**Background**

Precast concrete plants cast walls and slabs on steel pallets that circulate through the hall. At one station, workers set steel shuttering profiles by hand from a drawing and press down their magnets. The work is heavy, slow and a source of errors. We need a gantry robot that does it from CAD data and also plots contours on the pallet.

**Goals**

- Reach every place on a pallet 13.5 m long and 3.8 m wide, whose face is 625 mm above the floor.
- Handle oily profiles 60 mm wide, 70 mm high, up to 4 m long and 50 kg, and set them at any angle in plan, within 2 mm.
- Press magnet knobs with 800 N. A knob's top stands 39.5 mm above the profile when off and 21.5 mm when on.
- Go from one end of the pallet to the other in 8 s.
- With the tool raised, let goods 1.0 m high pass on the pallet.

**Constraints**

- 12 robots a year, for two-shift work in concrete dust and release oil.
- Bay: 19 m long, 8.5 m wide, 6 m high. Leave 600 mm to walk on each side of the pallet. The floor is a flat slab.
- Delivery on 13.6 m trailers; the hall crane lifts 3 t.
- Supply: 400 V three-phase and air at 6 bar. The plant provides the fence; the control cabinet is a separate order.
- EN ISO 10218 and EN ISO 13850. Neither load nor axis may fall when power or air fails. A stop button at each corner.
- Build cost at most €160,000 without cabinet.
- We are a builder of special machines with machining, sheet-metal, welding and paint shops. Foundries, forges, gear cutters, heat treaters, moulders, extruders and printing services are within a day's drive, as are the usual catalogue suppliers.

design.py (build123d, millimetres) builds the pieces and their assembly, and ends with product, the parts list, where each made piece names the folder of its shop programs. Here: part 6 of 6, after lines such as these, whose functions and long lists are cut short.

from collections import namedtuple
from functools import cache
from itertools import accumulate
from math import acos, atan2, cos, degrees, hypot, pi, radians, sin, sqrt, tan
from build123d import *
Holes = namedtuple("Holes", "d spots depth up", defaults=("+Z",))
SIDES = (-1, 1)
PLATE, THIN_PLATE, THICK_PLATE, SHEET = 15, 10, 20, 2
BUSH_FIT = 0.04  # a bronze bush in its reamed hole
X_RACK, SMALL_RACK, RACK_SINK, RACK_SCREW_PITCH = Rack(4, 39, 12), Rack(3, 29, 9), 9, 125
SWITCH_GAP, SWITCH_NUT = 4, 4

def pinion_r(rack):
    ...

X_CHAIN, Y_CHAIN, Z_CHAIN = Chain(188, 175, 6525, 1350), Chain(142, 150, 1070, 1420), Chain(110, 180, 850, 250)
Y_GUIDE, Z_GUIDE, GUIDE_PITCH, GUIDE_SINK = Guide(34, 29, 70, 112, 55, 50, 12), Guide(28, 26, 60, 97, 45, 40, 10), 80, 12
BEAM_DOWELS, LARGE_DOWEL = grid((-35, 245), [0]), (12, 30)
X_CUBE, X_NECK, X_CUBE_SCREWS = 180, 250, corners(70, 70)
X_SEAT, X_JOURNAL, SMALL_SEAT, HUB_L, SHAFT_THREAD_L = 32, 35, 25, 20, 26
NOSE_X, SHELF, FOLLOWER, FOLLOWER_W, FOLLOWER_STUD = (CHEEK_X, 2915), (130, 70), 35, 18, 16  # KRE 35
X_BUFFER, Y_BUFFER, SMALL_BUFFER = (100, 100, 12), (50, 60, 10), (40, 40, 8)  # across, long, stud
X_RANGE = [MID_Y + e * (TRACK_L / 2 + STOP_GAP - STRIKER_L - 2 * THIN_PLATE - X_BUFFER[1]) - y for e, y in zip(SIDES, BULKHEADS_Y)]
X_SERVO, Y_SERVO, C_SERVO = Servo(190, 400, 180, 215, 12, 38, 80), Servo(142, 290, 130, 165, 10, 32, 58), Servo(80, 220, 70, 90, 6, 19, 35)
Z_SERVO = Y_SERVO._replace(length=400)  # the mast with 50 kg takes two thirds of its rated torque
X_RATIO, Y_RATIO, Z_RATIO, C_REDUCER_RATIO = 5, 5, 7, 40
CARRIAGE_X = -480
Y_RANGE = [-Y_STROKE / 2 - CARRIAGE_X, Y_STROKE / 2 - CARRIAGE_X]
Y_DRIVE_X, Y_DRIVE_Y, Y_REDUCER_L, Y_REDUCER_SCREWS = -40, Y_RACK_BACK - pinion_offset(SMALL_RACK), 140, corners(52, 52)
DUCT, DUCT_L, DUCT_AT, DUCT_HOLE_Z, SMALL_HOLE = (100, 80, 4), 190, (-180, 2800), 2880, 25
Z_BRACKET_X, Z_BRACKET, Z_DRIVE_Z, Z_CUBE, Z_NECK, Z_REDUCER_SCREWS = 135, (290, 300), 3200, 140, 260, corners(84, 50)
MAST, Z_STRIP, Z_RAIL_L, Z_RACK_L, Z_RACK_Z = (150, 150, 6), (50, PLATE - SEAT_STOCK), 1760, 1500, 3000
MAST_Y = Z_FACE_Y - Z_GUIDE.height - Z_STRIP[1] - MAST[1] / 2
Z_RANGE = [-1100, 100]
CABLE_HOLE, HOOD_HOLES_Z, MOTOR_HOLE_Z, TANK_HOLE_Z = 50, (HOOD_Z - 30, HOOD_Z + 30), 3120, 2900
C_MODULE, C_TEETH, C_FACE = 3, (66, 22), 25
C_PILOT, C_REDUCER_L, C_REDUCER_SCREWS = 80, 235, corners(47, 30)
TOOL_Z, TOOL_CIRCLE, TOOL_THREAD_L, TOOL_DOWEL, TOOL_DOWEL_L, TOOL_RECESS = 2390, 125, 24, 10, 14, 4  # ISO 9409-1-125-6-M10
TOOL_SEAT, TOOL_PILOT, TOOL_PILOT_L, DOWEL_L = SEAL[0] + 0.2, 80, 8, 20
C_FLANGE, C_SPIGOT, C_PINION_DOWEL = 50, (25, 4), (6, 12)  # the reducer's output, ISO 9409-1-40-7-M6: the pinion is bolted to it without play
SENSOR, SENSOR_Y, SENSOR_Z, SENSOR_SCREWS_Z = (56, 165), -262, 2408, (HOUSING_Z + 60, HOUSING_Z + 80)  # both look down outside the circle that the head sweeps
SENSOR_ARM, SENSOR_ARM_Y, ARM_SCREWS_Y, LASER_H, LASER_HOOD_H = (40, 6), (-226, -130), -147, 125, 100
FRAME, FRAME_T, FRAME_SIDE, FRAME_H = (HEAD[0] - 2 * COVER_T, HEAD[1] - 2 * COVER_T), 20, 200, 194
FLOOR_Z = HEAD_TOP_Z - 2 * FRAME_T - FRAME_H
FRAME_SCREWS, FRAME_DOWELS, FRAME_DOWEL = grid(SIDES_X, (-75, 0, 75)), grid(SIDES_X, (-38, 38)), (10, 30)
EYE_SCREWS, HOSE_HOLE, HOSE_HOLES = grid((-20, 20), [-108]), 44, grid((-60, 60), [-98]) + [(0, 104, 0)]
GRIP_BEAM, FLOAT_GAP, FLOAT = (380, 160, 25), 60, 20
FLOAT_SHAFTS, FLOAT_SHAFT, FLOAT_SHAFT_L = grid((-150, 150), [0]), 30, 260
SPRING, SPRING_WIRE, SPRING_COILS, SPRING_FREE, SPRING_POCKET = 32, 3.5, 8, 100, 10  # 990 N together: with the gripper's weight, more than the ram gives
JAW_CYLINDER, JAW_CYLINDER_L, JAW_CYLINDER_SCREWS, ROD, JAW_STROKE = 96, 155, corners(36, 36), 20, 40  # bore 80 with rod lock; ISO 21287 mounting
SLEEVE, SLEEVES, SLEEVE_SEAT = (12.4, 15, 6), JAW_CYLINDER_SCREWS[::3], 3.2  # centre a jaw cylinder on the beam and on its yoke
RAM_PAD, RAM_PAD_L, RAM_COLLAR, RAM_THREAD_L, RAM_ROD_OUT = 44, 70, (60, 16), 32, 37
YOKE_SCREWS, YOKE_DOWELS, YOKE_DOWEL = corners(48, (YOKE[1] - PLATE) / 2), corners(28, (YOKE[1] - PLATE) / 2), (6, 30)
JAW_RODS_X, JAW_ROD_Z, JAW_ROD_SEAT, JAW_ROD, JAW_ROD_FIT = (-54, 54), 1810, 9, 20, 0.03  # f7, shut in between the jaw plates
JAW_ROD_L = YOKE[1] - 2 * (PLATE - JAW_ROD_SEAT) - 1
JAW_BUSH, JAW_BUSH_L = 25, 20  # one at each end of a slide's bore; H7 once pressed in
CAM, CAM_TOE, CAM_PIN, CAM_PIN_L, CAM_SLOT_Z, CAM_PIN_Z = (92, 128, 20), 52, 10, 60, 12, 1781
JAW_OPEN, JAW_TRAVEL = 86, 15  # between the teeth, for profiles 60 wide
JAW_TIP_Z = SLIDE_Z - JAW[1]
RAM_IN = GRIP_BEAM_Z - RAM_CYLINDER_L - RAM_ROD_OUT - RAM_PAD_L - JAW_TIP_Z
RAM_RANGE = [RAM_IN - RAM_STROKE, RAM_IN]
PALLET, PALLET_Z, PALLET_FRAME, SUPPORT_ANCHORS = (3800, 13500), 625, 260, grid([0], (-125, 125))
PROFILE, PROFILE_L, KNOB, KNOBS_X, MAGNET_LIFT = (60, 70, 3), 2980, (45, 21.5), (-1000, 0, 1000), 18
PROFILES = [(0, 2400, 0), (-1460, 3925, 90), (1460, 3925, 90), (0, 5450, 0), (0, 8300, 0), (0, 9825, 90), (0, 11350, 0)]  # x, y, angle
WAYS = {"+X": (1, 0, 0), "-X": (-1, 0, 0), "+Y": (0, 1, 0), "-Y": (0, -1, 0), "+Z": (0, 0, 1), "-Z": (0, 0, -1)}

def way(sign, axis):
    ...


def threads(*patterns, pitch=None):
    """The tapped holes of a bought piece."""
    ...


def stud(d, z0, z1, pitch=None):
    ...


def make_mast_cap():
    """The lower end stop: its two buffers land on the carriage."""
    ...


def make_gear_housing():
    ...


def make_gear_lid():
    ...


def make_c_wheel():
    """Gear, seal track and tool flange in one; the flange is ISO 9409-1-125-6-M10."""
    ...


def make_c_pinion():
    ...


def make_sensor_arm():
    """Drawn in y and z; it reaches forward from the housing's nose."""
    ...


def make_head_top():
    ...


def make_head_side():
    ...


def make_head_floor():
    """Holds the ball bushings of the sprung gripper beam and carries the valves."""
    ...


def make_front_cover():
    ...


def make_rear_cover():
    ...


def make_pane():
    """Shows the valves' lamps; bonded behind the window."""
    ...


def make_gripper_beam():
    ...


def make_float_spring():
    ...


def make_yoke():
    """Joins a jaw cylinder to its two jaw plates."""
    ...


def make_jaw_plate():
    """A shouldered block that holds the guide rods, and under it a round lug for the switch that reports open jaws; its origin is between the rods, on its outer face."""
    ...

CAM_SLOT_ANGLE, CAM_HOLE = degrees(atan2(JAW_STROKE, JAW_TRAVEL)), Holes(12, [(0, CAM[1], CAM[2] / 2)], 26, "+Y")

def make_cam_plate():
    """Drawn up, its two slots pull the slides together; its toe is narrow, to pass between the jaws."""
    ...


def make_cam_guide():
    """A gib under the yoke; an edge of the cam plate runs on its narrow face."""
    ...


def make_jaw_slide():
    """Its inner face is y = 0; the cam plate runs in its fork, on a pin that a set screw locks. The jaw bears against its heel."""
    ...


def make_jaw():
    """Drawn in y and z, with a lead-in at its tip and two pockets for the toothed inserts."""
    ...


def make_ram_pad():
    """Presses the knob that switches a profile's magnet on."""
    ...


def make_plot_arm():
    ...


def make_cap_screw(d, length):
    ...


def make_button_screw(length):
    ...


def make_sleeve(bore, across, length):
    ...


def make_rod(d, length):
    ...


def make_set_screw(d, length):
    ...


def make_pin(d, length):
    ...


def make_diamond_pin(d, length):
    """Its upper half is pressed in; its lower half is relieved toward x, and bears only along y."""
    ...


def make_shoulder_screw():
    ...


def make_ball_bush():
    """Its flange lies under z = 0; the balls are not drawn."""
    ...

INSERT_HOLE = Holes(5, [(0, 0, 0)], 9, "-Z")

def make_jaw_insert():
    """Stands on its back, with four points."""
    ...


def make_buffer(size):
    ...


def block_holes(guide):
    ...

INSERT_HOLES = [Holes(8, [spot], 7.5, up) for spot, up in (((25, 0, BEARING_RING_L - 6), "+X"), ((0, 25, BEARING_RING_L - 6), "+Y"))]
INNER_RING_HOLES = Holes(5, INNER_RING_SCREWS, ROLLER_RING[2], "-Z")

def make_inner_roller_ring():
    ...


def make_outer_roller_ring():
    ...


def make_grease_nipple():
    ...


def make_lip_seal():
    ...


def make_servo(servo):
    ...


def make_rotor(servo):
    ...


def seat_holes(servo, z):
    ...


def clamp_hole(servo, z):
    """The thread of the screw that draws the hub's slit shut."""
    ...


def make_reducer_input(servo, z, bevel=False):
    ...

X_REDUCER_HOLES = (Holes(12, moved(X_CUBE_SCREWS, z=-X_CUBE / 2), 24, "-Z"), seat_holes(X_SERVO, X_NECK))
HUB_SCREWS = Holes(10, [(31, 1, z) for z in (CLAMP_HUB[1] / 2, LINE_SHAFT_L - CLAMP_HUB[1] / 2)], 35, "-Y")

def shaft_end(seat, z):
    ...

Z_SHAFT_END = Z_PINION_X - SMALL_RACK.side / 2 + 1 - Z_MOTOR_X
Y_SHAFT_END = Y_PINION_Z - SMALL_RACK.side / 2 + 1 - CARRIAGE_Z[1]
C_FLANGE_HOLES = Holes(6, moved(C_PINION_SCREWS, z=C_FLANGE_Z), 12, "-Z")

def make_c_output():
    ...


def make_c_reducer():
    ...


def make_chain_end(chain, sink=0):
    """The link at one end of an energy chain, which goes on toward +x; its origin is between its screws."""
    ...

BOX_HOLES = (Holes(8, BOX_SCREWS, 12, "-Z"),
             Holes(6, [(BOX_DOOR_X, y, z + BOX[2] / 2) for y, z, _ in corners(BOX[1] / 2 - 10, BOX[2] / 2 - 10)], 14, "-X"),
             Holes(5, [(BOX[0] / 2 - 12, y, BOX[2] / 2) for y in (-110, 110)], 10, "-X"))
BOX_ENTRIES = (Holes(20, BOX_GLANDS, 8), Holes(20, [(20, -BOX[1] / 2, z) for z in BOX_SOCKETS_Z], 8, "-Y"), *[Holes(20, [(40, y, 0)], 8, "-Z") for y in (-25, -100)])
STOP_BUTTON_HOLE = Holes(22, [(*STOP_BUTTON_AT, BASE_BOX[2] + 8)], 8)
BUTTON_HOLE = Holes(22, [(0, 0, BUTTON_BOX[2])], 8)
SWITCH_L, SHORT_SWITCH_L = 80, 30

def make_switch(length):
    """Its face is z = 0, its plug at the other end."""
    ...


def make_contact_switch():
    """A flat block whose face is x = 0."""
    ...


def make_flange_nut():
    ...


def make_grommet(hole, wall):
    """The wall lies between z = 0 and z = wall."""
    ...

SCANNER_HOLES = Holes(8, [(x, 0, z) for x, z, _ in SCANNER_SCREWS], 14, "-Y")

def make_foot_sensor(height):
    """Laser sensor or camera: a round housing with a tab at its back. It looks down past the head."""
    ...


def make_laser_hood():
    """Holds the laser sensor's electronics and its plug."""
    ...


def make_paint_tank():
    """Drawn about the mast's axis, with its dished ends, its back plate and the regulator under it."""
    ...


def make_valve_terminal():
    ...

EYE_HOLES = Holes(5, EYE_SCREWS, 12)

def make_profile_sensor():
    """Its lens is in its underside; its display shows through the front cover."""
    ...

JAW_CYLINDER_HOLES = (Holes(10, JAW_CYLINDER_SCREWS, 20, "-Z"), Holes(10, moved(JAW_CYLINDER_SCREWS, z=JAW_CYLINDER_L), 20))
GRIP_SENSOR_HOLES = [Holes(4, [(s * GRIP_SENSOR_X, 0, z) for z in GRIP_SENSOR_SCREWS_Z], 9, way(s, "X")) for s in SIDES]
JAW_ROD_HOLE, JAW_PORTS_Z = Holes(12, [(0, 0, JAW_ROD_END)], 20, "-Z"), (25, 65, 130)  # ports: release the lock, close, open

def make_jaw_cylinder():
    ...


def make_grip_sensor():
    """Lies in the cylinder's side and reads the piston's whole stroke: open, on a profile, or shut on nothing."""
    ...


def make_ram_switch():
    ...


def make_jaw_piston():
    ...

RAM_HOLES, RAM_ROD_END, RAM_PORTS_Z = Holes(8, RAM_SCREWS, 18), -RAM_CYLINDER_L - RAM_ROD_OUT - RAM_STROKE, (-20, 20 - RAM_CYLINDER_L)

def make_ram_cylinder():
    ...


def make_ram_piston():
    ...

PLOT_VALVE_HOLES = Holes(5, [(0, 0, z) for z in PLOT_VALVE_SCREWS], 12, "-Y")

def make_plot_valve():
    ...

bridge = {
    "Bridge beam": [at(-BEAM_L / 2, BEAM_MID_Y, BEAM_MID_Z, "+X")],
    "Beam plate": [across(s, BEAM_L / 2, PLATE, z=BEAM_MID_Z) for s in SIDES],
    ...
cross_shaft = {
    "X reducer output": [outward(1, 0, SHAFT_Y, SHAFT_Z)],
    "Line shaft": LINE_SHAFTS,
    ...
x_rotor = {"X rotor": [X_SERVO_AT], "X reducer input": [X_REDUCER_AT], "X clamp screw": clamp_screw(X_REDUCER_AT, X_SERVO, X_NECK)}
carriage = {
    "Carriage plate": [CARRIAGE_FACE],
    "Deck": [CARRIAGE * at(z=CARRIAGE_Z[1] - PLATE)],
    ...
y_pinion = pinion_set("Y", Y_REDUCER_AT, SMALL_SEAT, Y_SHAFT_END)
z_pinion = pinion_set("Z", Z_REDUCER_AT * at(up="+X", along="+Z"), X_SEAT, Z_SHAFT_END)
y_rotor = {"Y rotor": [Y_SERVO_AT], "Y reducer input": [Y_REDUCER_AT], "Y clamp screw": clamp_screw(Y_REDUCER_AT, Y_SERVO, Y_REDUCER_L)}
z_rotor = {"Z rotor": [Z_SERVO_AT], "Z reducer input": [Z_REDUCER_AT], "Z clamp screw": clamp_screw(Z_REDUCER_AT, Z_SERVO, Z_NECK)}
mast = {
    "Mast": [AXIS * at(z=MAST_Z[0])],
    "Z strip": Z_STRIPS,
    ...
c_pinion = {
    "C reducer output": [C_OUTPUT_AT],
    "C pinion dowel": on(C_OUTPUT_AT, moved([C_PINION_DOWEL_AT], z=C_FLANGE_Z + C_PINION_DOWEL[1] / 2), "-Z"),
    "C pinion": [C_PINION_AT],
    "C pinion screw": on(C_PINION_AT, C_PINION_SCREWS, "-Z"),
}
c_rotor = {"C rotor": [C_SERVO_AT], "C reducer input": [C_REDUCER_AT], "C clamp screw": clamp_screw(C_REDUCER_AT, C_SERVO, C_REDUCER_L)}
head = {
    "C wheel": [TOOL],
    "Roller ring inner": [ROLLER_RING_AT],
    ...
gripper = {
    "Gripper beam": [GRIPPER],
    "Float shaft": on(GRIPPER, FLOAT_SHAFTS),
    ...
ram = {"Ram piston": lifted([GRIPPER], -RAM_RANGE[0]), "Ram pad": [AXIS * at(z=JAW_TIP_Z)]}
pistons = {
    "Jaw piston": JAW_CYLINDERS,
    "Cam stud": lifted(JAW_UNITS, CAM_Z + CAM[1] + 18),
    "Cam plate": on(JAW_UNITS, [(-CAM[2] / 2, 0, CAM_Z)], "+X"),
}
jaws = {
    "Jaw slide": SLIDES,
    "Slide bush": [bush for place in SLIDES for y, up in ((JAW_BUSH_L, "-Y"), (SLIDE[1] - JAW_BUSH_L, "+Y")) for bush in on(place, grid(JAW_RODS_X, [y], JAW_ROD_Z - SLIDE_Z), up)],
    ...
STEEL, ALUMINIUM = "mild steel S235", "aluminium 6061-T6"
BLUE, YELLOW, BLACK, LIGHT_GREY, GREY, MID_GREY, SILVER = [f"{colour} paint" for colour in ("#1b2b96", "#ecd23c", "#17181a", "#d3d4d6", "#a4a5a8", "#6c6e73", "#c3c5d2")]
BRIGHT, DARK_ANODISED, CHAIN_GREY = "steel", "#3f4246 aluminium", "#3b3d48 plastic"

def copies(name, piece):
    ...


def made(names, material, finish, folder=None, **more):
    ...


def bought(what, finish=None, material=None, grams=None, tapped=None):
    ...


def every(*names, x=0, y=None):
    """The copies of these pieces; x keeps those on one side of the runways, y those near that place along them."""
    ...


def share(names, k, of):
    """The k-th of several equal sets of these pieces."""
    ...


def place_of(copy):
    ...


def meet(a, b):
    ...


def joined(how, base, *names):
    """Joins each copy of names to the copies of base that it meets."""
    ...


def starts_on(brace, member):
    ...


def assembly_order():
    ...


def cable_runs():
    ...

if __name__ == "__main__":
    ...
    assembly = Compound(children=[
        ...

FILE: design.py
        *copies("Mast cap", make_mast_cap()),  # Mast cap
        *copies("Mast cap screw", make_cap_screw(12, 35)),  # Mast cap screw
        *copies("Fall buffer", make_buffer(Y_BUFFER)),  # Fall buffer
        *copies("Z buffer", make_buffer(SMALL_BUFFER)),  # Z buffer
        *copies("Z chain end", make_chain_end(Z_CHAIN)),  # Z chain end
        *copies("Z tow screw", make_cap_screw(6, 65)),  # Z tow screw
        *copies("Mast grommet", make_grommet(CABLE_HOLE, MAST[2])),  # Mast grommet
        *copies("Paint tank", make_paint_tank()),  # Paint tank
        *copies("Tank screw", make_cap_screw(6, 10)),  # Tank screw
        *copies("Gear housing", make_gear_housing()),  # Gear housing
        *copies("Housing screw", make_cap_screw(10, 35)),  # Housing screw
        *copies("Housing dowel", make_pin(*LARGE_DOWEL)),  # Housing dowel
        *copies("Grease nipple", make_grease_nipple()),  # Grease nipple
        *copies("Roller ring outer", make_outer_roller_ring()),  # Roller ring outer
        *copies("Outer ring screw", make_cap_screw(5, 30)),  # Outer ring screw
        *copies("Gear lid", make_gear_lid()),  # Gear lid
        *copies("Lip seal", make_lip_seal()),  # Lip seal
        *copies("Lid screw", make_cap_screw(6, 20)),  # Lid screw
        *copies("C reducer", make_c_reducer()),  # C reducer
        *copies("C reducer screw", make_cap_screw(8, 25)),  # C reducer screw
        *copies("Mesh screw", make_set_screw(6, 12)),  # Mesh screw
        *copies("C servo", make_servo(C_SERVO)),  # C servo
        *copies("C servo screw", make_cap_screw(6, 25)),  # C servo screw
        *copies("Sensor arm", make_sensor_arm()),  # Sensor arm
        *copies("Sensor arm screw", make_cap_screw(5, 16)),  # Sensor arm screw
        *copies("Laser sensor", make_foot_sensor(LASER_H)),  # Laser sensor
        *copies("Laser hood", make_laser_hood()),  # Laser hood
        *copies("Camera", make_foot_sensor(SENSOR[1])),  # Camera
        *copies("Sensor screw", make_cap_screw(5, 16)),  # Sensor screw
        *copies("C reducer output", make_c_output()),  # C reducer output
        *copies("C pinion dowel", make_diamond_pin(*C_PINION_DOWEL)),  # C pinion dowel
        *copies("C pinion", make_c_pinion()),  # C pinion
        *copies("C pinion screw", make_cap_screw(6, 55)),  # C pinion screw
        *copies("C rotor", make_rotor(C_SERVO)),  # C rotor
        *copies("C reducer input", make_reducer_input(C_SERVO, C_REDUCER_L)),  # C reducer input
        *copies("C clamp screw", make_cap_screw(6, 16)),  # C clamp screw
        *copies("C wheel", make_c_wheel()),  # C wheel
        *copies("Roller ring inner", make_inner_roller_ring()),  # Roller ring inner
        *copies("Inner ring screw", make_cap_screw(5, 45)),  # Inner ring screw
        *copies("Tool dowel", make_pin(TOOL_DOWEL, DOWEL_L)),  # Tool dowel
        *copies("Head top", make_head_top()),  # Head top
        *copies("Tool screw", make_cap_screw(10, 35)),  # Tool screw
        *copies("Head side", make_head_side()),  # Head side
        *copies("Frame dowel", make_pin(*FRAME_DOWEL)),  # Frame dowel
        *copies("Top screw", make_cap_screw(8, 35)),  # Top screw
        *copies("Head floor", make_head_floor()),  # Head floor
        *copies("Floor screw", make_cap_screw(8, 35)),  # Floor screw
        *copies("Ball bushing", make_ball_bush()),  # Ball bushing
        *copies("Ball bushing screw", make_cap_screw(6, 20)),  # Ball bushing screw
        *copies("Float buffer", make_buffer(SMALL_BUFFER)),  # Float buffer
        *copies("Contact switch", make_contact_switch()),  # Contact switch
        *copies("Contact switch screw", make_cap_screw(4, 20)),  # Contact switch screw
        *copies("Hose grommet", make_grommet(HOSE_HOLE, FRAME_T)),  # Hose grommet
        *copies("Plot grommet", make_grommet(SMALL_HOLE, FRAME_T)),  # Plot grommet
        *copies("Valve terminal", make_valve_terminal()),  # Valve terminal
        *copies("Valve screw", make_cap_screw(6, 20)),  # Valve screw
        *copies("Profile sensor", make_profile_sensor()),  # Profile sensor
        *copies("Profile sensor screw", make_cap_screw(5, 30)),  # Profile sensor screw
        *copies("Front cover", make_front_cover()),  # Front cover
        *copies("Rear cover", make_rear_cover()),  # Rear cover
        *copies("Pane", make_pane()),  # Pane
        *copies("Cover screw", make_button_screw(10)),  # Cover screw
        *copies("Float spring", make_float_spring()),  # Float spring
        *copies("Gripper beam", make_gripper_beam()),  # Gripper beam
        *copies("Float shaft", make_pin(FLOAT_SHAFT, FLOAT_SHAFT_L)),  # Float shaft
        *copies("Float pin", make_shoulder_screw()),  # Float pin
        *copies("Jaw cylinder", make_jaw_cylinder()),  # Jaw cylinder
        *copies("Grip sensor", make_grip_sensor()),  # Grip sensor
        *copies("Grip sensor screw", make_cap_screw(4, 16)),  # Grip sensor screw
        *copies("Beam sleeve", make_sleeve(*SLEEVE)),  # Beam sleeve
        *copies("Yoke sleeve", make_sleeve(*SLEEVE)),  # Yoke sleeve
        *copies("Jaw cylinder screw", make_cap_screw(10, 40)),  # Jaw cylinder screw
        *copies("Yoke", make_yoke()),  # Yoke
        *copies("Yoke screw", make_cap_screw(10, 35)),  # Yoke screw
        *copies("Cam guide", make_cam_guide()),  # Cam guide
        *copies("Cam guide screw", make_cap_screw(8, 70)),  # Cam guide screw
        *copies("Jaw plate", make_jaw_plate()),  # Jaw plate
        *copies("Jaw plate dowel", make_pin(*YOKE_DOWEL)),  # Jaw plate dowel
        *copies("Jaw plate screw", make_cap_screw(8, 35)),  # Jaw plate screw
        *copies("Guide rod", make_pin(JAW_ROD - JAW_ROD_FIT, JAW_ROD_L)),  # Guide rod
        *copies("Jaw switch", make_switch(SHORT_SWITCH_L)),  # Jaw switch
        *copies("Jaw switch nut", make_flange_nut()),  # Jaw switch nut
        *copies("Ram cylinder", make_ram_cylinder()),  # Ram cylinder
        *copies("Ram switch", make_ram_switch()),  # Ram switch
        *copies("Ram screw", make_cap_screw(8, 40)),  # Ram screw
        *copies("Plot arm", make_plot_arm()),  # Plot arm
        *copies("Plot arm screw", make_cap_screw(6, 20)),  # Plot arm screw
        *copies("Plot valve", make_plot_valve()),  # Plot valve
        *copies("Plot valve screw", make_cap_screw(5, 20)),  # Plot valve screw
        *copies("Ram piston", make_ram_piston()),  # Ram piston
        *copies("Ram pad", make_ram_pad()),  # Ram pad
        *copies("Jaw piston", make_jaw_piston()),  # Jaw piston
        *copies("Cam stud", make_rod(12, 36)),  # Cam stud
        *copies("Cam plate", make_cam_plate()),  # Cam plate
        *copies("Jaw slide", make_jaw_slide()),  # Jaw slide
        *copies("Slide bush", make_sleeve(JAW_ROD + 0.02, JAW_BUSH + BUSH_FIT, JAW_BUSH_L)),  # Slide bush
        *copies("Cam pin", make_pin(CAM_PIN, CAM_PIN_L)),  # Cam pin
        *copies("Cam pin screw", make_set_screw(5, 16)),  # Cam pin screw
        *copies("Jaw", make_jaw()),  # Jaw
        *copies("Jaw insert", make_jaw_insert()),  # Jaw insert
        *copies("Jaw insert screw", make_cap_screw(5, 16)),  # Jaw insert screw
        *copies("Jaw screw", make_cap_screw(8, 90)),  # Jaw screw
    ])

    C_AXIS = [CARRIAGE_X, MAST_Y, TOOL_Z]
    spot = lambda copy: list(place_of(copy).position)
    per_mm = lambda rack: degrees(1 / pinion_r(rack))

    def hinge(name, body, copy, axis):
        return {"name": name, "type": "hinge", "on": body, "moves": name, "at": spot(copy), "axis": list(WAYS[axis])}

    def slide(name, body, moves, copy, axis, travel):
        return {"name": name, "type": "slide", "on": body, "moves": moves, "at": spot(copy), "axis": list(WAYS[axis]), "range": travel}

    def stops(joint, travel, low, high):
        return [{"joint": joint, "at": end, "between": pair} for end, pair in zip(travel, (low, high))]

    def reduction(axis, output, ratio):
        return {"follows": f"{axis} rotor", "drive": output, "ratio": ratio, "between": [f"{axis} reducer input-1", f"{axis} reducer output-1"], "unit": True}

    def drive(axis, rated, peak, speed):
        return {"joint": axis, "by": [f"{axis} servo-1", f"{axis} rotor-1"], "rated": round(rated), "peak": round(peak), "speed": speed, "brake": True}

    def thrust(torque, ratio, rack):
        """Newtons at the rack from newton metres at the motor, with 5% lost."""
        return 0.95 * torque * ratio * 1000 / pinion_r(rack)

    PICK_X, PICK_Y = PROFILES[0][1] - MAST_Y, PROFILES[0][0] - CARRIAGE_X
    SIDE_X, SIDE_Y = PROFILES[1][1] - MAST_Y, PROFILES[1][0] - CARRIAGE_X
    GRIP_Z = PALLET_Z + 30 - JAW_TIP_Z
    GRIP = JAW_STROKE * (JAW_OPEN - PROFILE[0]) / 2 / JAW_TRAVEL
    PRESS = PROFILE[1] + KNOB[1] - 30

    product = {
        "name": "Shuttering gantry robot for precast concrete pallets",
        "yearly": 12,
        "pieces": {
            **made(["Column foot", "Column", "Column cap", "Chord flange", "Low web", "Top web", "Low stiffener", "Top stiffener", "Post", "Diagonal", "Girder seat",
                    "Beam seat", "Rail beam", "Rail beam end", "Tie plate", "Tie", "Rail strip", "Rack bar", "Stop base", "Stop post", "Trough arm",
                    "Box plate", "Button plate", "Stringer", "Outrigger", "Raker", "Plan brace", "Splice shoe", "Splice post", "Low splice plate", "Top splice plate",
                    "End rail beam", "Fish plate", "Striker", "Striker flange"], STEEL, BLUE),
            **made(["Bearing plate"], STEEL, BLUE, "column_cap"),
            **made(["Stop post cap", "Striker cap"], STEEL, BLUE, "end_plate"),
            **made(["X flag"], STEEL, BLUE, "flag"),
            **made(["Trough", "Tray"], "galvanised steel DX51D", "zinc steel"),
            **made(["Bridge beam", "Beam plate", "Y rack strip", "Truss chord", "Truss brace", "Truss strut", "Bridge leg", "Lower leg", "Console", "Console rib", "Tray arm",
                    "Inner cheek", "Outer cheek", "Wheel cheek", "Carriage roof", "Carriage nose", "Roller shelf", "Buffer bracket", "Buffer rib", "Bearing arm", "Bearing bridge", "Hook",
                    "Chain arm", "Carriage plate", "Scanner duct", "Deck", "Chain post", "Chain seat", "Z bracket", "Z rib", "Box shelf", "Box rib", "Arch arm", "Arch post", "Arch seat", "Arch plate", "Mast",
                    "Z rack strip", "Mast top", "Mast foot", "Mast lug", "Hood", "Chain plate", "Mast cap"], STEEL, YELLOW),
            **made(["Y strip", "Z strip"], STEEL, BRIGHT),
            **made(["Leg step", "Leg foot"], STEEL, YELLOW, "leg_plate"),
            **made(["Y flag", "Z flag"], STEEL, YELLOW, "flag"),
            **made(["Left scraper", "Right scraper"], "brass C260", "brass"),
            **made(["Axle", "Inner spacer", "Outer spacer", "Pinion shaft"], "steel C45", "blackened steel"),
            **made(["X pinion washer", "Z pinion washer"], "steel C45", "blackened steel", "large_shaft_washer"),
            **made(["Wheel", "C pinion", "C wheel"], "alloy steel 42CrMo4", BRIGHT),
            **made(["Y pinion washer"], "steel C45", "blackened steel", "small_shaft_washer"),
            **made(["Lug rib"], STEEL, YELLOW, "z_rib"),
            **made(["Sensor arm"], STEEL, "blackened steel"),
            **made(["Gear housing", "Gear lid", "Head floor", "Gripper beam"], ALUMINIUM, DARK_ANODISED),
            **made(["Head top", "Head side", "Yoke", "Jaw plate", "Plot arm", "Jaw slide"], ALUMINIUM, "aluminium"),
            **made(["Front cover", "Rear cover"], "steel DC01", LIGHT_GREY),
            **made(["Pane"], "acrylic", "#6d7076 plastic"),
            **made(["Float spring"], "spring steel", "blackened steel"),
            **made(["Ram pad", "Jaw"], "alloy steel 42CrMo4", "blackened steel"),
            **made(["Cam plate"], "alloy steel 42CrMo4", BRIGHT, threads=threads(CAM_HOLE)),
            **made(["Cam guide"], "phosphor bronze", "bronze"),
            "X rail": bought("hardened flat guide rail 50 x 60 x 2000", BRIGHT, "steel C45"),
            **dict.fromkeys(["X rack", "X pinion"], bought("helical rack and pinion set, module 4, 20 teeth", BRIGHT, "steel C45")),
            "X chain end": bought("end link with strain relief comb for the X energy chain", CHAIN_GREY, "PA6-GF30"),
            "Glide bar": bought("glide bar 18 x 54 x 898 for the X energy chain", "#d8d8cc plastic", "HDPE"),
            **dict.fromkeys(["Levelling washer", "Levelling lock washer"], bought("large washer DIN 440 R 22 x 72 x 6", "zinc steel", STEEL)),
            "Button box": bought("enclosure 72 x 72 x 60 for one stop button, with two cable glands", "#f0c814 plastic", "PC", 150, threads(BUTTON_HOLE, pitch=1)),
            "Terminal box": bought("terminal box 400 x 400 x 250 with terminals, earth stud and cable frame", LIGHT_GREY, "steel DC01", 11000),
            "Terminal strip": bought("terminal box 400 x 400 x 250 with terminals, earth stud and cable frame", "#8f9296 plastic", "PA6", 900),
            "Terminal door": bought("terminal box 400 x 400 x 250 with terminals, earth stud and cable frame", LIGHT_GREY, "steel DC01", 2500, threads(STOP_BUTTON_HOLE, pitch=1)),
            "Stop button": bought("emergency stop button 22, two opening contacts 24 V", "#c0281e plastic", "PA6", 80, stud(22, 0, -12, 1)),
            "Air unit": bought("air service unit G1/4: filter, regulator, dump valve and pressure switch 24 V", MID_GREY, ALUMINIUM, 900),
            "Earth washer": bought("toothed lock washer DIN 6798 A 8.4", "zinc steel", "spring steel"),
            "Support plate": bought("foot of a support block", BLUE, STEEL) | {"prop": True},
            "Pallet support": bought("support block of the pallet line", BLUE, STEEL, 18000) | {"prop": True},
            "Pallet": bought("circulation pallet 13.5 x 3.8 m", "#77768a paint", STEEL, 5400000) | {"prop": True},
            "Pallet beam": bought("circulation pallet 13.5 x 3.8 m", "#2346a0 paint", STEEL, 550000) | {"prop": True},
            **dict.fromkeys(["Shuttering profile", "Laid profile"], bought("magnetic shuttering profile 60 x 70 x 2980", "#8d9094 paint", STEEL, 21000) | {"prop": True}),
            "Y rail": bought("profile rail size 35 x 5280", BRIGHT, "steel C45"),
            **dict.fromkeys(["Y rack", "Y pinion", "Z pinion", "Z rack"], bought("helical rack and pinion set, module 3, 20 teeth", BRIGHT, "steel C45")),
            **dict.fromkeys(["Y buffer", "Fall buffer"], bought("polyurethane buffer 50 x 60, M10", "black rubber", "rubber", 110, stud(10, 0, -12))),
            "Y chain end": bought("end link with strain relief comb for the Y energy chain", CHAIN_GREY, "PA6-GF30"),
            "Lubricator": bought("lubricating pump 24 V with 1.5 l reservoir", "#4a4d52 plastic", "PA6", 4000),
            "X reducer": bought("bevel gearbox 5:1, size 180, with two output shafts", BLACK, ALUMINIUM, 24000, threads(*X_REDUCER_HOLES)),
            "X servo": bought("AC servo motor 400 V 27 N m 17 A, 190 flange, with brake and safe absolute encoder", BLACK, ALUMINIUM, 27000),
            "X buffer": bought("polyurethane buffer 100 x 100, M12", "black rubber", "rubber", 600, stud(12, 0, -12)),
            "Follower stud": bought("eccentric cam follower needle bearing KRE 35", BRIGHT, "steel C45", 100, stud(FOLLOWER_STUD, 32.5, PLATE, 1.5)),
            "Wheel bearing inner": bought("sealed ball bearing 6305-2RS", BRIGHT, "bearing steel 100Cr6", 75),
            "Flange bearing": bought("flange ball bearing UCF 207", BLACK, "cast iron", 1000),
            **dict.fromkeys(["X felt wheel", "Z felt wheel"], bought("felt lubricating pinion 40 on a short M8 axle", "#8a8578 felt", "felt", 90, stud(8, 0, -12))),
            **dict.fromkeys(["X switch", "Y switch", "Z switch"], bought("inductive proximity switch M18 x 80, 24 V, 8 mm on all metals", "chrome", "brass C360", 70, stud(18, 0, -SWITCH_L))),
            **dict.fromkeys(["X switch nut", "Carriage switch nut"], bought("lock nut M18 x 1", "chrome", "brass C360", 8, threads(Holes(18, [(0, 0, 0)], SWITCH_NUT, "-Z")))),
            "X chain": bought("gliding energy chain 188 x 54, R175, 8.5 m", CHAIN_GREY, "PA6-GF30", 18700),
            "X reducer output": bought("bevel gearbox 5:1, size 180, with two output shafts", BLACK, "steel C45", 5000),
            "Line shaft": bought("line shaft coupling 2400 long, 500 N m, balanced, with two disc packs and clamp hubs 35", BLACK, STEEL, 17000, threads(HUB_SCREWS)),
            "Oval bearing": bought("two-bolt flange ball bearing, bore 35, holes 130 apart", BLACK, "cast iron", 700),
            "Oval bearing insert": bought("two-bolt flange ball bearing, bore 35, holes 130 apart", BRIGHT, "steel C45", 480, threads(*INSERT_HOLES)),
            "Beam plug": bought("rubber blanking plug 50", "black rubber", "rubber"),
            "Bearing insert": bought("flange ball bearing UCF 207", BRIGHT, "steel C45", 480, threads(*INSERT_HOLES)),
            **dict.fromkeys(["X key", "Z key"], bought("key DIN 6885 A 10x8x45", BRIGHT, "steel C45")),
            "X rotor": bought("AC servo motor 400 V 27 N m 17 A, 190 flange, with brake and safe absolute encoder", BRIGHT, "steel C45", 9000),
            "X reducer input": bought("bevel gearbox 5:1, size 180, with two output shafts", BRIGHT, "steel C45", 2000, threads(clamp_hole(X_SERVO, X_NECK))),
            "Wheel bearing outer": bought("sealed ball bearing 6305-2RS", BRIGHT, "bearing steel 100Cr6", 155),
            "Follower ring": bought("eccentric cam follower needle bearing KRE 35", BRIGHT, "steel C45", 80),
            "Y block": bought("linear ball guide block size 35, preloaded, with lubricating wiper", BRIGHT, "steel C45", 1600, threads(block_holes(Y_GUIDE))),
            "Z block": bought("linear ball guide block size 30, preloaded", BRIGHT, "steel C45", 900, threads(block_holes(Z_GUIDE))),
            "Y reducer": bought("planetary gearbox 5:1, size 115", SILVER, ALUMINIUM, 6000, threads(seat_holes(Y_SERVO, Y_REDUCER_L))),
            "Y servo": bought("AC servo motor 400 V 14 N m 11 A, 142 flange, with 37 N m brake and safe absolute encoder", SILVER, ALUMINIUM, 11500),
            "Z servo": bought("AC servo motor 400 V 21 N m 16 A, 142 flange, with 37 N m brake and safe absolute encoder", SILVER, ALUMINIUM, 15500),
            "Rail brake": bought("spring-applied rail brake size 30, 3 kN, opened by air at 5.5 bar", "zinc steel", "steel C45", 2100, threads(block_holes(Z_GUIDE))),
            "Brake valve": bought("3/2 solenoid valve 24 V, normally vented, with spool switch, on a through manifold", "black plastic", ALUMINIUM, 450),
            "Y felt wheel": bought("felt lubricating pinion 40 on a long M8 axle", "#8a8578 felt", "felt", 140, stud(8, 0, -12)),
            "Z reducer": bought("bevel gearbox 7:1, size 140", BLACK, ALUMINIUM, 10000),
            "Z reducer adapter": bought("bevel gearbox 7:1, size 140", SILVER, ALUMINIUM, 4000, threads(seat_holes(Z_SERVO, Z_NECK))),
            "Equipment box": bought("sheet steel enclosure 300 x 335 x 200", LIGHT_GREY, "steel DC01", 4900, threads(*BOX_HOLES) + threads(*BOX_ENTRIES, pitch=1.5)),
            "Bus station": bought("fieldbus station 24 V with safe inputs and outputs", "#b9bcc0 plastic", "PC", 900),
            "Box door": bought("enclosure lid 300 x 335", LIGHT_GREY, "steel DC01", 1450),
            "Gland": bought("cable gland M20", "black plastic", "PA6", 12, stud(20, 0, -8, 1.5)),
            "Service socket": bought("panel socket M20 with cap", "black plastic", "PA6", 30, stud(20, 0, -20, 1.5)),
            "Box vent": bought("pressure equalising vent M20", "black plastic", "PA6", 25, stud(20, 0, -8, 1.5)),
            "Scanner": bought("optical 3D scanner 24 V", "#3a3522 paint", ALUMINIUM, 2400, threads(SCANNER_HOLES)),
            "Y chain": bought("energy chain 142 x 54, R150, 3.0 m", CHAIN_GREY, "PA6-GF30", 6000),
            "Z chain": bought("energy chain 110 x 54, R180, 1.7 m", CHAIN_GREY, "PA6-GF30", 3200),
            "Y reducer output": bought("planetary gearbox 5:1, size 115", BRIGHT, "steel C45", 2400, threads(shaft_end(SMALL_SEAT, Y_SHAFT_END))),
            "Y key": bought("key DIN 6885 A 8x7x36", BRIGHT, "steel C45"),
            "Y rotor": bought("AC servo motor 400 V 14 N m 11 A, 142 flange, with 37 N m brake and safe absolute encoder", BRIGHT, "steel C45", 4000),
            "Z rotor": bought("AC servo motor 400 V 21 N m 16 A, 142 flange, with 37 N m brake and safe absolute encoder", BRIGHT, "steel C45", 5500),
            "Y reducer input": bought("planetary gearbox 5:1, size 115", BRIGHT, "steel C45", 900, threads(clamp_hole(Y_SERVO, Y_REDUCER_L))),
            "Z reducer output": bought("bevel gearbox 7:1, size 140", BRIGHT, "steel C45", 2500, threads(shaft_end(X_SEAT, Z_SHAFT_END))),
            "Z reducer input": bought("bevel gearbox 7:1, size 140", BRIGHT, "steel C45", 1300, threads(clamp_hole(Z_SERVO, Z_NECK))),
            "Z rail": bought("profile rail size 30 x 1760", BRIGHT, "steel C45"),
            **dict.fromkeys(["Z buffer", "Float buffer"], bought("polyurethane buffer 40 x 40, M8", "black rubber", "rubber", 55, stud(8, 0, -12))),
            "Z chain end": bought("end link with strain relief comb for the Z energy chain", CHAIN_GREY, "PA6-GF30"),
            **dict.fromkeys(["Mast grommet", "Arch grommet"], bought("rubber grommet 50 x 6", "black rubber", "rubber")),
            "Paint tank": bought("pressure tank 1.5 l, 6 bar, with bracket and regulator", "#e4e6ea paint", "stainless steel 304", 2600),
            "Roller ring outer": bought("crossed roller bearing RU124 80 x 165 x 22", BRIGHT, "steel C45", 1500),
            "Lip seal": bought("radial shaft seal 160 x 185 x 10", "black rubber", "rubber NBR", 90),
            "C reducer": bought("low-backlash planetary gearbox 40:1, size 80, with output flange on taper roller bearings", GREY, ALUMINIUM, 3200, threads(seat_holes(C_SERVO, C_REDUCER_L))),
            "C servo": bought("AC servo motor 400 V 1 kW 3.2 N m 2.5 A, 80 flange, with brake and safe absolute encoder", MID_GREY, ALUMINIUM, 3000),
            "Laser sensor": bought("laser distance sensor 24 V", "#1f8fd0 paint", ALUMINIUM, 500),
            "Laser hood": bought("laser distance sensor 24 V", "#e4e6ea plastic", "PC", 200),
            "Camera": bought("camera 24 V in a sealed housing", "#14506e paint", ALUMINIUM, 650),
            "C reducer output": bought("low-backlash planetary gearbox 40:1, size 80, with output flange on taper roller bearings", BRIGHT, "steel C45", 1200, threads(C_FLANGE_HOLES)),
            "Grease nipple": bought("grease nipple DIN 71412 A M6", "zinc steel", "steel C45", 3, stud(6, 0, -5.5)),
            "C rotor": bought("AC servo motor 400 V 1 kW 3.2 N m 2.5 A, 80 flange, with brake and safe absolute encoder", BRIGHT, "steel C45", 1000),
            "C reducer input": bought("low-backlash planetary gearbox 40:1, size 80, with output flange on taper roller bearings", BRIGHT, "steel C45", 600, threads(clamp_hole(C_SERVO, C_REDUCER_L))),

            "Roller ring inner": bought("crossed roller bearing RU124 80 x 165 x 22", BRIGHT, "steel C45", 1100, threads(INNER_RING_HOLES)),
            "Ball bushing": bought("flanged triple linear ball bushing 30 x 52 x 182, with wipers", BRIGHT, "bearing steel 100Cr6", 1500),
            "Float shaft": bought("hardened ground shaft 30 h6 x 260", BRIGHT, "hardened shaft steel"),
            "Contact switch": bought("inductive proximity switch 40 x 26 x 12, 24 V, 4 mm", "black plastic", "PBT-GF30", 25),
            "Hose grommet": bought("rubber grommet 44 x 20", "black rubber", "rubber"),
            **dict.fromkeys(["Plot grommet", "Scanner grommet"], bought("rubber grommet 25 x 20", "black rubber", "rubber")),
            "Valve terminal": bought("fieldbus valve terminal 24 V with inputs", MID_GREY, ALUMINIUM, 1500),
            "Profile sensor": bought("optical distance sensor 24 V", "black plastic", "ABS", 180, threads(EYE_HOLES)),
            "Float pin": bought("shoulder screw ISO 7379 16 x M12 x 80", "blackened steel", "steel C45", 170, stud(12, 0, -18)),
            "Jaw cylinder": bought("compact pneumatic cylinder, bore 80, stroke 40, double-acting, 13 longer rod, with magnet piston and spring-applied rod lock on its own release port", DARK_ANODISED, ALUMINIUM, 1700, threads(*JAW_CYLINDER_HOLES, *GRIP_SENSOR_HOLES)),
            "Grip sensor": bought("magnetic position sensor for pneumatic cylinders, range 64, 24 V", "black plastic", "PA6", 30),
            "Grip sensor screw": bought("ISO4762 M4x16"),
            "Ram switch": bought("pneumatic cylinder ISO 15552, bore 50, stroke 100, with two end switches 24 V", "black plastic", "PA6", 10),
            **dict.fromkeys(["Beam sleeve", "Yoke sleeve"], bought("centring sleeve 15 x 12.4 x 6", "stainless steel", "stainless steel 304")),
            "Guide rod": bought("hardened, hard-chromed rod 20 f7 x 217", "chrome", "hardened shaft steel"),
            "Jaw insert": bought("carbide-tipped gripper insert 12 x 12 with four points, tapped M5", "blackened steel", "tool steel O1", 10, threads(INSERT_HOLE)),
            "Jaw switch": bought("inductive proximity switch M18 x 30, 24 V, 8 mm on all metals", "black plastic", "PBT-GF30", 25, stud(18, 0, -SHORT_SWITCH_L)),
            "Jaw switch nut": bought("plastic flange nut M18 x 1", "black plastic", "PA6", 5, threads(Holes(18, [(0, 0, 0)], 2 * SWITCH_NUT, "-Z"))),
            "Ram cylinder": bought("pneumatic cylinder ISO 15552, bore 50, stroke 100, with two end switches 24 V", "aluminium", ALUMINIUM, 1300, threads(RAM_HOLES)),
            "Plot valve": bought("spray valve with nozzle, air operated", "stainless steel", "stainless steel 304", 350, threads(PLOT_VALVE_HOLES)),
            "Ram piston": bought("pneumatic cylinder ISO 15552, bore 50, stroke 100, with two end switches 24 V", "chrome", "steel C45", 600, stud(16, RAM_ROD_END - RAM_THREAD_L, RAM_ROD_END, 1.5)),
            "Jaw piston": bought("compact pneumatic cylinder, bore 80, stroke 40, double-acting, 13 longer rod, with magnet piston and spring-applied rod lock on its own release port", "chrome", "steel C45", 550, threads(JAW_ROD_HOLE)),
            "Slide bush": bought("sintered bronze bush 20 x 25 x 20", "bronze", "sintered bronze"),
            "Cam pin": bought("hardened dowel pin ISO 8734 10 m6 x 60", BRIGHT, "hardened shaft steel"),
            "Anchor stud": bought("ROD M24x60"),
            "Anchor washer": bought("ISO7089 M24"),
            "Anchor nut": bought("ISO4032 M24"),
            "Column bolt": bought("ISO4017 M20x55"),
            **dict.fromkeys(["Column nut", "Levelling nut", "Levelling lock nut"], bought("ISO4032 M20")),
            "Levelling bolt": bought("ISO4017 M20x130"),
            "Tie bolt": bought("ISO4017 M16x30"),
            "Splice bolt": bought("ISO4017 M16x40"),
            "Splice nut": bought("ISO4032 M16"),
            "X rail screw": bought("ISO4762 M12x50"),
            "X rack screw": bought("ISO4762 M8x45"),
            **dict.fromkeys(["Tray screw", "Cover screw"], bought("ISO7380 M6x10")),
            "Trough stud": bought("STUD M6x20"),
            "Trough nut": bought("ISO7040 M6"),
            "Glide bar screw": bought("ISO4762 M6x50"),
            "X chain screw": bought("ISO4762 M6x60"),
            "Button box screw": bought("ISO4762 M6x12"),
            **dict.fromkeys(["Y chain screw", "X tow screw", "Y tow screw", "Z chain screw", "Z tow screw"], bought("ISO4762 M6x65")),
            **dict.fromkeys(["Terminal box screw", "Air unit screw"], bought("ISO4762 M8x12")),
            "Earth screw": bought("ISO4762 M8x10"),
            "Beam bolt": bought("ISO4762 M16x35"),
            **dict.fromkeys(["Y rail screw", "Y block screw", "Z block screw", "Scanner screw"], bought("ISO4762 M8x30")),
            "Jaw screw": bought("ISO4762 M8x90"),
            "Cam guide screw": bought("ISO4762 M8x70"),
            **dict.fromkeys(["Y rack screw", "Z rack screw", "Top screw", "Floor screw", "Jaw plate screw"], bought("ISO4762 M8x35")),
            "Lubricator screw": bought("ISO4762 M8x16"),
            **dict.fromkeys(["X reducer screw", "Mast cap screw"], bought("ISO4762 M12x35")),
            **dict.fromkeys(["X servo screw", "Flange bearing screw", "Oval bearing screw"], bought("ISO4762 M12x30")),
            "Follower washer": bought("ISO7089 M16"),
            "Follower nut": bought("ISO4035 M16x1.5"),
            **dict.fromkeys(["Scraper screw", "X clamp screw", "Y clamp screw", "Z clamp screw", "C clamp screw"], bought("ISO4762 M6x16")),
            **dict.fromkeys(["Axle screw", "Box screw", "Y pinion screw", "Fish plate screw", "Striker screw"], bought("ISO4762 M8x20")),
            **dict.fromkeys(["Coupling screw", "Hook screw", "Housing screw", "Tool screw", "Yoke screw"], bought("ISO4762 M10x35")),
            **dict.fromkeys(["Y reducer screw", "Y servo screw", "Z reducer screw", "Z servo screw"], bought("ISO4762 M10x30")),
            "Insert screw": bought("ISO4026 M8x8"),
            **dict.fromkeys(["X pinion screw", "Z pinion screw", "Chain arm screw"], bought("ISO4762 M10x25")),
            "Z block washer": bought("ISO7089 M8"),
            "Bus station screw": bought("ISO4762 M5x12"),
            **dict.fromkeys(["Door screw", "Lid screw", "Ball bushing screw", "Valve screw", "Plot arm screw"], bought("ISO4762 M6x20")),
            **dict.fromkeys(["Z rail screw", "C reducer screw"], bought("ISO4762 M8x25")),
            "Tank screw": bought("ISO4762 M6x10"),
            **dict.fromkeys(["Outer ring screw", "Profile sensor screw"], bought("ISO4762 M5x30")),
            "Mesh screw": bought("ISO4026 M6x12"),
            "C servo screw": bought("ISO4762 M6x25"),
            "Inner ring screw": bought("ISO4762 M5x45"),
            "C pinion screw": bought("ISO4762 M6x55"),
            "C pinion dowel": bought("diamond locating pin, head 6 g6 x 6, shank 6 p6 x 6", BRIGHT, "hardened shaft steel"),
            "Tool dowel": bought("ISO2338 10x20"),
            **dict.fromkeys(["Y datum pin", "Z datum pin", "Block datum pin"], bought("ISO2338 6x18")),
            **dict.fromkeys(["Beam dowel", "Housing dowel"], bought("ISO2338 12x30")),
            "Jaw cylinder screw": bought("ISO4762 M10x40"),
            "Ram screw": bought("ISO4762 M8x40"),
            "Plot valve screw": bought("ISO4762 M5x20"),
            **dict.fromkeys(["Brake valve screw", "Jaw insert screw", "Sensor arm screw", "Sensor screw"], bought("ISO4762 M5x16")),
            "Cam stud": bought("ROD M12x36"),
            "Cam pin screw": bought("ISO4026 M5x16"),
            "Contact switch screw": bought("ISO4762 M4x20"),
            "Frame dowel": bought("ISO2338 10x30"),
            "Jaw plate dowel": bought("ISO2338 6x30"),
        },
        "bodies": {
            "runways": [],
            "bridge": every(*bridge), "X shaft": every(*cross_shaft), "X rotor": every(*x_rotor),
            **{f"wheel {k + 1}": share(["Wheel", "Wheel bearing outer"], k, 4) for k in range(4)},
            **{f"side roller {k + 1}": [f"Follower ring-{k + 1}"] for k in range(4)},
            "carriage": every(*carriage), "Y pinion": every(*y_pinion), "Y rotor": every(*y_rotor), "Z pinion": every(*z_pinion), "Z rotor": every(*z_rotor),
            "mast": every(*mast), "C pinion": every(*c_pinion), "C rotor": every(*c_rotor),
            "head": every(*head), "gripper": every(*gripper), "ram": every(*ram),
            **{f"piston {k + 1}": share(pistons, k, 2) for k in range(2)},
            **{f"jaw {k + 1}": share(jaws, k, 4) for k in range(4)},
        },
        # All welds are MAG fillet welds, but for the butt welds between the lengths of chords and stringers.
        "joins": [
            *joined("weld", "Column", "Column foot", "Column cap"),
            *joined("weld", "Chord flange", "Chord flange", "Low web", "Top web", "Low stiffener", "Top stiffener", "Post", "Bearing plate", "Girder seat", "Plan brace", "Box plate",
                    "Splice post", "Splice shoe", "Low splice plate", "Top splice plate"),
            *joined("weld", "Low web", "Low web", "Low stiffener", "Low splice plate"), *joined("weld", "Top web", "Top web", "Top stiffener", "Top splice plate"),
            *joined("weld", "Post", "Diagonal", "Outrigger", "Raker", "Button plate"), *joined("weld", "Splice post", "Diagonal", "Outrigger", "Raker"), *joined("weld", "Outrigger", "Raker"),
            *joined("weld", "Stringer", "Stringer", "Outrigger"), *[seam for seam in joined("weld", "Stringer", "Plan brace") if starts_on(*seam[:2])],
            *joined("weld", "Rail beam", "Beam seat", "Rail strip", "Rack bar", "Trough arm"),
            *joined("weld", "End rail beam", "Rail beam end", "Beam seat", "Rail strip", "Rack bar", "Stop base", "X flag", "Trough arm"),
            *joined("weld", "Stop post", "Stop base", "Stop post cap"), *joined("weld", "Striker", "Striker flange", "Striker cap"), *joined("weld", "Tie", "Tie plate"),
            *joined("weld", "Bridge beam", "Beam plate", "Y strip", "Y rack strip", "Truss brace", "Truss strut", "Bridge leg", "Console", "Console rib", "Tray arm", "Y flag"),
            *joined("weld", "Truss chord", "Truss brace", "Truss strut"), *joined("weld", "Bridge leg", "Leg step"), *joined("weld", "Lower leg", "Leg step", "Leg foot"), *joined("weld", "Console", "Console rib"),
            *joined("weld", "Carriage roof", "Inner cheek", "Outer cheek", "Buffer rib"),
            *joined("weld", "Buffer bracket", "Inner cheek", "Outer cheek", "Wheel cheek", "Carriage roof", "Buffer rib"),
            *joined("weld", "Carriage nose", "Inner cheek", "Outer cheek", "Wheel cheek", "Roller shelf"),
            *joined("weld", "Bearing arm", "Inner cheek", "Bearing bridge"),
            *joined("weld", "Carriage plate", "Deck", "Z bracket", "Z rib", "Box shelf", "Box rib", "Scanner duct", "Arch arm"),
            *joined("weld", "Chain post", "Deck", "Chain seat"), *joined("weld", "Z bracket", "Z rib"), *joined("weld", "Box shelf", "Box rib"),
            *joined("weld", "Arch post", "Arch arm", "Arch seat"), *joined("weld", "Deck", "Arch arm"), *joined("weld", "Arch seat", "Arch plate"),
            *joined("weld", "Mast", "Z strip", "Z rack strip", "Mast top", "Mast foot", "Mast lug", "Lug rib", "Hood", "Chain plate", "Z flag"), *joined("weld", "Mast lug", "Lug rib"),
            *joined("press", "Wheel", "Wheel bearing outer"), *joined("press", "Trough", "Trough stud"),
            *[[f"{axis} rotor-1", f"{axis} reducer input-1", "clamp"] for axis in "XYZC"],
            *joined("clamp", "Line shaft", "X reducer output", "Pinion shaft"),
            *joined("press", "Inner cheek", "Beam dowel"), *joined("press", "Bridge beam", "Beam plug"),
            *joined("press", "Y strip", "Y datum pin"), *joined("press", "Z strip", "Z datum pin"), *joined("press", "Carriage plate", "Block datum pin"),
            *joined("press", "Gear housing", "Housing dowel"), *joined("press", "C pinion", "C pinion dowel"),
            *joined("press", "Gear lid", "Lip seal"), *joined("press", "C wheel", "Tool dowel"), *joined("glue", "Front cover", "Pane"),
            *joined("press", "Head side", "Frame dowel"), *joined("press", "Gripper beam", "Float shaft"), *joined("press", "Jaw plate", "Jaw plate dowel"), *joined("press", "Jaw slide", "Slide bush"),
            *joined("weld", "Support plate", "Pallet support"), *joined("rests", "Pallet support", "Pallet beam"), *joined("weld", "Pallet beam", "Pallet"),
            *joined("rests", "Pallet", "Shuttering profile", "Laid profile"),
        ],
        "joints": [
            slide("X", "runways", "bridge", "Wheel-1", "+Y", X_RANGE),
            slide("Y", "bridge", "carriage", "Y block-1", "+X", Y_RANGE),
            slide("Z", "carriage", "mast", "Z block-1", "+Z", Z_RANGE),
            {"name": "C", "type": "hinge", "on": "mast", "moves": "head", "at": C_AXIS, "axis": [0, 0, 1], "range": [-180, 180]},
            slide("float", "head", "gripper", "Float shaft-1", "+Z", [0, FLOAT]),
            slide("ram", "gripper", "ram", "Ram pad-1", "+Z", RAM_RANGE),
            *[slide(f"grip {k + 1}", "gripper", f"piston {k + 1}", f"Jaw piston-{k + 1}", "+Z", [0, JAW_STROKE]) for k in range(2)],
            *[slide(f"jaw {k + 1}", "gripper", f"jaw {k + 1}", f"Slide bush-{4 * k + 1}", way(-SIDES[k % 2], "Y"), [0, JAW_TRAVEL]) for k in range(4)],
            hinge("X shaft", "bridge", "X reducer output-1", "+X"), hinge("X rotor", "bridge", "X rotor-1", "+Z"),
            *[hinge(f"wheel {k + 1}", "bridge", f"Wheel-{k + 1}", "+X") for k in range(4)],
            *[hinge(f"side roller {k + 1}", "bridge", f"Follower ring-{k + 1}", "+Z") for k in range(4)],
            hinge("Y pinion", "carriage", "Y pinion-1", "+Z"), hinge("Y rotor", "carriage", "Y rotor-1", "+Z"),
            hinge("Z pinion", "carriage", "Z pinion-1", "+X"), hinge("Z rotor", "carriage", "Z rotor-1", "+Z"),
            hinge("C pinion", "mast", "C pinion-1", "+Z"), hinge("C rotor", "mast", "C rotor-1", "+Z"),
        ],
        # The buffers are the last stop. From the safe encoders the safety controller watches place and speed: it holds X under 1.5 m/s in the last 1 m,
        # Y under 0.7 m/s in the last 0.6 m and Z under 0.5 m/s in the last 0.3 m; the gripper meets the pallet at 0.1 m/s, 50 before the Z switch trips.
        "stops": [
            *stops("X", X_RANGE, ["X buffer-3", "Striker cap-3"], ["X buffer-4", "Striker cap-4"]),
            *stops("Y", Y_RANGE, ["Carriage plate-1", "Y buffer-1"], ["Carriage plate-1", "Y buffer-3"]),
            *stops("Z", Z_RANGE, ["Fall buffer-1", "Carriage plate-1"], ["Z buffer-1", "Carriage plate-1"]),
            *stops("float", [0, FLOAT], ["Float pin-1", "Head floor-1"], ["Gripper beam-1", "Float buffer-1"]),
            *stops("ram", RAM_RANGE, *[["Ram piston-1", "Ram cylinder-1"]] * 2),
            *[stop for k in (1, 2) for stop in stops(f"grip {k}", [0, JAW_STROKE], *[[f"Jaw piston-{k}", f"Jaw cylinder-{k}"]] * 2)],
        ],
        "couples": [
            {"follows": "X shaft", "drive": "X", "ratio": -per_mm(X_RACK), "between": ["X pinion-2", "X rack-10"]},
            {"follows": "Y pinion", "drive": "Y", "ratio": per_mm(SMALL_RACK), "between": ["Y pinion-1", "Y rack-2"]},
            {"follows": "Z pinion", "drive": "Z", "ratio": per_mm(SMALL_RACK), "between": ["Z pinion-1", "Z rack-1"]},
            {"follows": "C pinion", "drive": "C", "ratio": -C_TEETH[0] / C_TEETH[1], "between": ["C pinion-1", "C wheel-1"]},
            reduction("X", "X shaft", X_RATIO), reduction("Y", "Y pinion", Y_RATIO), reduction("Z", "Z pinion", Z_RATIO), reduction("C", "C pinion", C_REDUCER_RATIO),
            *[{"follows": f"wheel {k + 1}", "drive": "X", "between": [wheel, rail], "friction": True} for k, wheel in enumerate(every("Wheel")) for rail in every("X rail") if meet(wheel, rail)],
            *[{"follows": f"side roller {k + 1}", "drive": "X", "between": [roller, rail], "friction": True} for k, roller in enumerate(every("Follower ring")) for rail in every("X rail") if meet(roller, rail)],
        ],
        "loops": [{"between": [f"piston {k // 2 + 1}", f"jaw {k + 1}"], "type": "slot", "at": spot(f"Cam pin-{k + 1}"), "axis": [1, 0, 0], "along": [0, SIDES[k % 2] * JAW_TRAVEL, JAW_STROKE]} for k in range(4)],
        "springs": [{"copy": copy, "from": ["gripper", spot(copy)], "to": ["head", [*spot(copy)[:2], FLOOR_Z + SPRING_POCKET]]} for copy in every("Float spring")],
        "drives": [
            drive("X", thrust(27, X_RATIO, X_RACK), thrust(67, X_RATIO, X_RACK), 2400),
            drive("Y", thrust(14, Y_RATIO, SMALL_RACK), thrust(25, Y_RATIO, SMALL_RACK), 2400),
            drive("Z", thrust(21, Z_RATIO, SMALL_RACK), thrust(38, Z_RATIO, SMALL_RACK), 1500),
            drive("C", 300, 500, 120),
            {"joint": "ram", "by": ["Ram cylinder-1", "Ram piston-1"], "rated": 950, "peak": 1150, "speed": 300},
            *[{"joint": f"grip {k}", "by": [f"Jaw cylinder-{k}", f"Jaw piston-{k}"], "rated": 2400, "peak": 2800, "speed": 150} for k in (1, 2)],
        ],
        "tools": [{"on": "Gripper beam-1", "at": [CARRIAGE_X, MAST_Y, JAW_TIP_Z], "payload_kg": 50}],
        # The cabinet (drives, safety controller, 24 V supply) is left out; its cables end on the terminals of the terminal box.
        # 400 V 3~, from the cabinet's main switch, 63 A fuses and mains filter, through the drives, each with its own breaker:
        #   X servo, 17 A, 43 A peak: drive 25/50 A; "X power" 4 x 6 + 2 x 1.5 mm2 with the brake pair; "X encoder" to the drive's feedback input
        #   Y servo, 11 A, 20 A peak: drive 15/30 A; "Y power" 4 x 2.5 + 2 x 1 mm2; "Y encoder"
        #   Z servo, 16 A, 29 A peak: drive 25/50 A; "Z power" 4 x 4 + 2 x 1 mm2; "Z encoder"
        #   C servo, 2.5 A, 7.5 A peak: drive 4/10 A; "C power" 4 x 1 + 2 x 0.5 mm2; "C encoder"
        #   each drive has safe torque off, safely limited speed and position, and passes its safe encoder's values to the safety controller
        # Earth: the fourth core of each power cable earths its motor and the frame that this is screwed to; the runways have their own 16 mm2 lead and screw.
        # 24 V, 10 A, fused, brake supply: the four spring brakes (1.5, 1, 1 and 0.5 A), each on the safe brake output of its drive.
        # 24 V, 10 A, fused, control supply:
        #   "X switch" to a safe input, "lubricator" (0.8 A) and the air unit's dump valve to outputs, and its pressure switch to an input of the cabinet
        #   "bus" (24 V 4 A and fieldbus) to the bus station: Y and Z switches and the brake valve's spool switch on its safe inputs, the brake valve (0.2 A) on its safe output,
        #     scanner, camera and laser sensor on its ports
        #   a second bus cable from there to the valve terminal: jaw switches, grip sensors, ram switches, contact switch and profile sensor on its inputs
        #   five stop buttons: two opening contacts each, in series to the safety controller, which stops the drives, takes their torque off, drops all brakes and vents the air unit
        #   the plant's fence: its gate switches and the light curtains at both open ends go to two more pairs of safe inputs, and stop the robot in the same way
        # Air, 6 bar: from the air unit by "air" through the brake valve to the valve terminal.
        #   The brake valve opens the two rail brakes while Z runs; vented, they hold 6 kN against the 2.9 kN of mast and load. Each brake is tested alone once a shift.
        #   Each jaw cylinder has a 5/3 valve, open to exhaust in the middle, and a 3/2 valve that releases its rod lock for both strokes. The lock sets once the
        #   grip sensor reads a profile, so this stays gripped when air or power fails: each jaw presses its eight points in with 1.7 kN, and the four hold 3.4 kN,
        #   three times what 50 kg pull in a brake stop. Z lifts only with both grip sensors, the profile sensor and the pressure switch in order.
        #   Ram, plotter and tank have a valve each.
        # In the hood and at the slots of trough, tray and arch seat the cables wear spiral wrap, which is not drawn
        "cables": cable_runs(),
        "order": assembly_order(),
        "show": [
            {"move": {"X": PICK_X, "Y": PICK_Y, "ram": RAM_IN}, "seconds": 1.4},
            {"move": {"Z": GRIP_Z}, "seconds": 0.9},
            {"move": {"grip 1": GRIP, "grip 2": GRIP}, "seconds": 0.3},
            {"move": {"ram": PRESS}, "seconds": 0.3},
            {"move": {"ram": RAM_IN, "grip 1": 0, "grip 2": 0}, "seconds": 0.3},
            {"move": {"Z": GRIP_Z / 2}, "seconds": 0.5},
            {"move": {"X": SIDE_X, "Y": SIDE_Y, "C": 90}, "seconds": 1.1},
            {"move": {"Z": GRIP_Z}, "seconds": 0.5},
            {"move": {"grip 1": GRIP, "grip 2": GRIP, "ram": PRESS}, "seconds": 0.3},
            {"move": {"ram": RAM_IN, "grip 1": 0, "grip 2": 0}, "seconds": 0.3},
            {"move": {"Z": 0}, "seconds": 0.9},
            {"move": {"X": 0, "Y": 0, "C": 0, "ram": 0}, "seconds": 2},
        ],
        "stands": False,
        # The anchors are drawn above the floor only; they are bonded 210 deep
        "mounted": every("Anchor stud", "Column foot", "Support plate"),
        "spec": {"grams": 11450000, "volts": 400},
    }
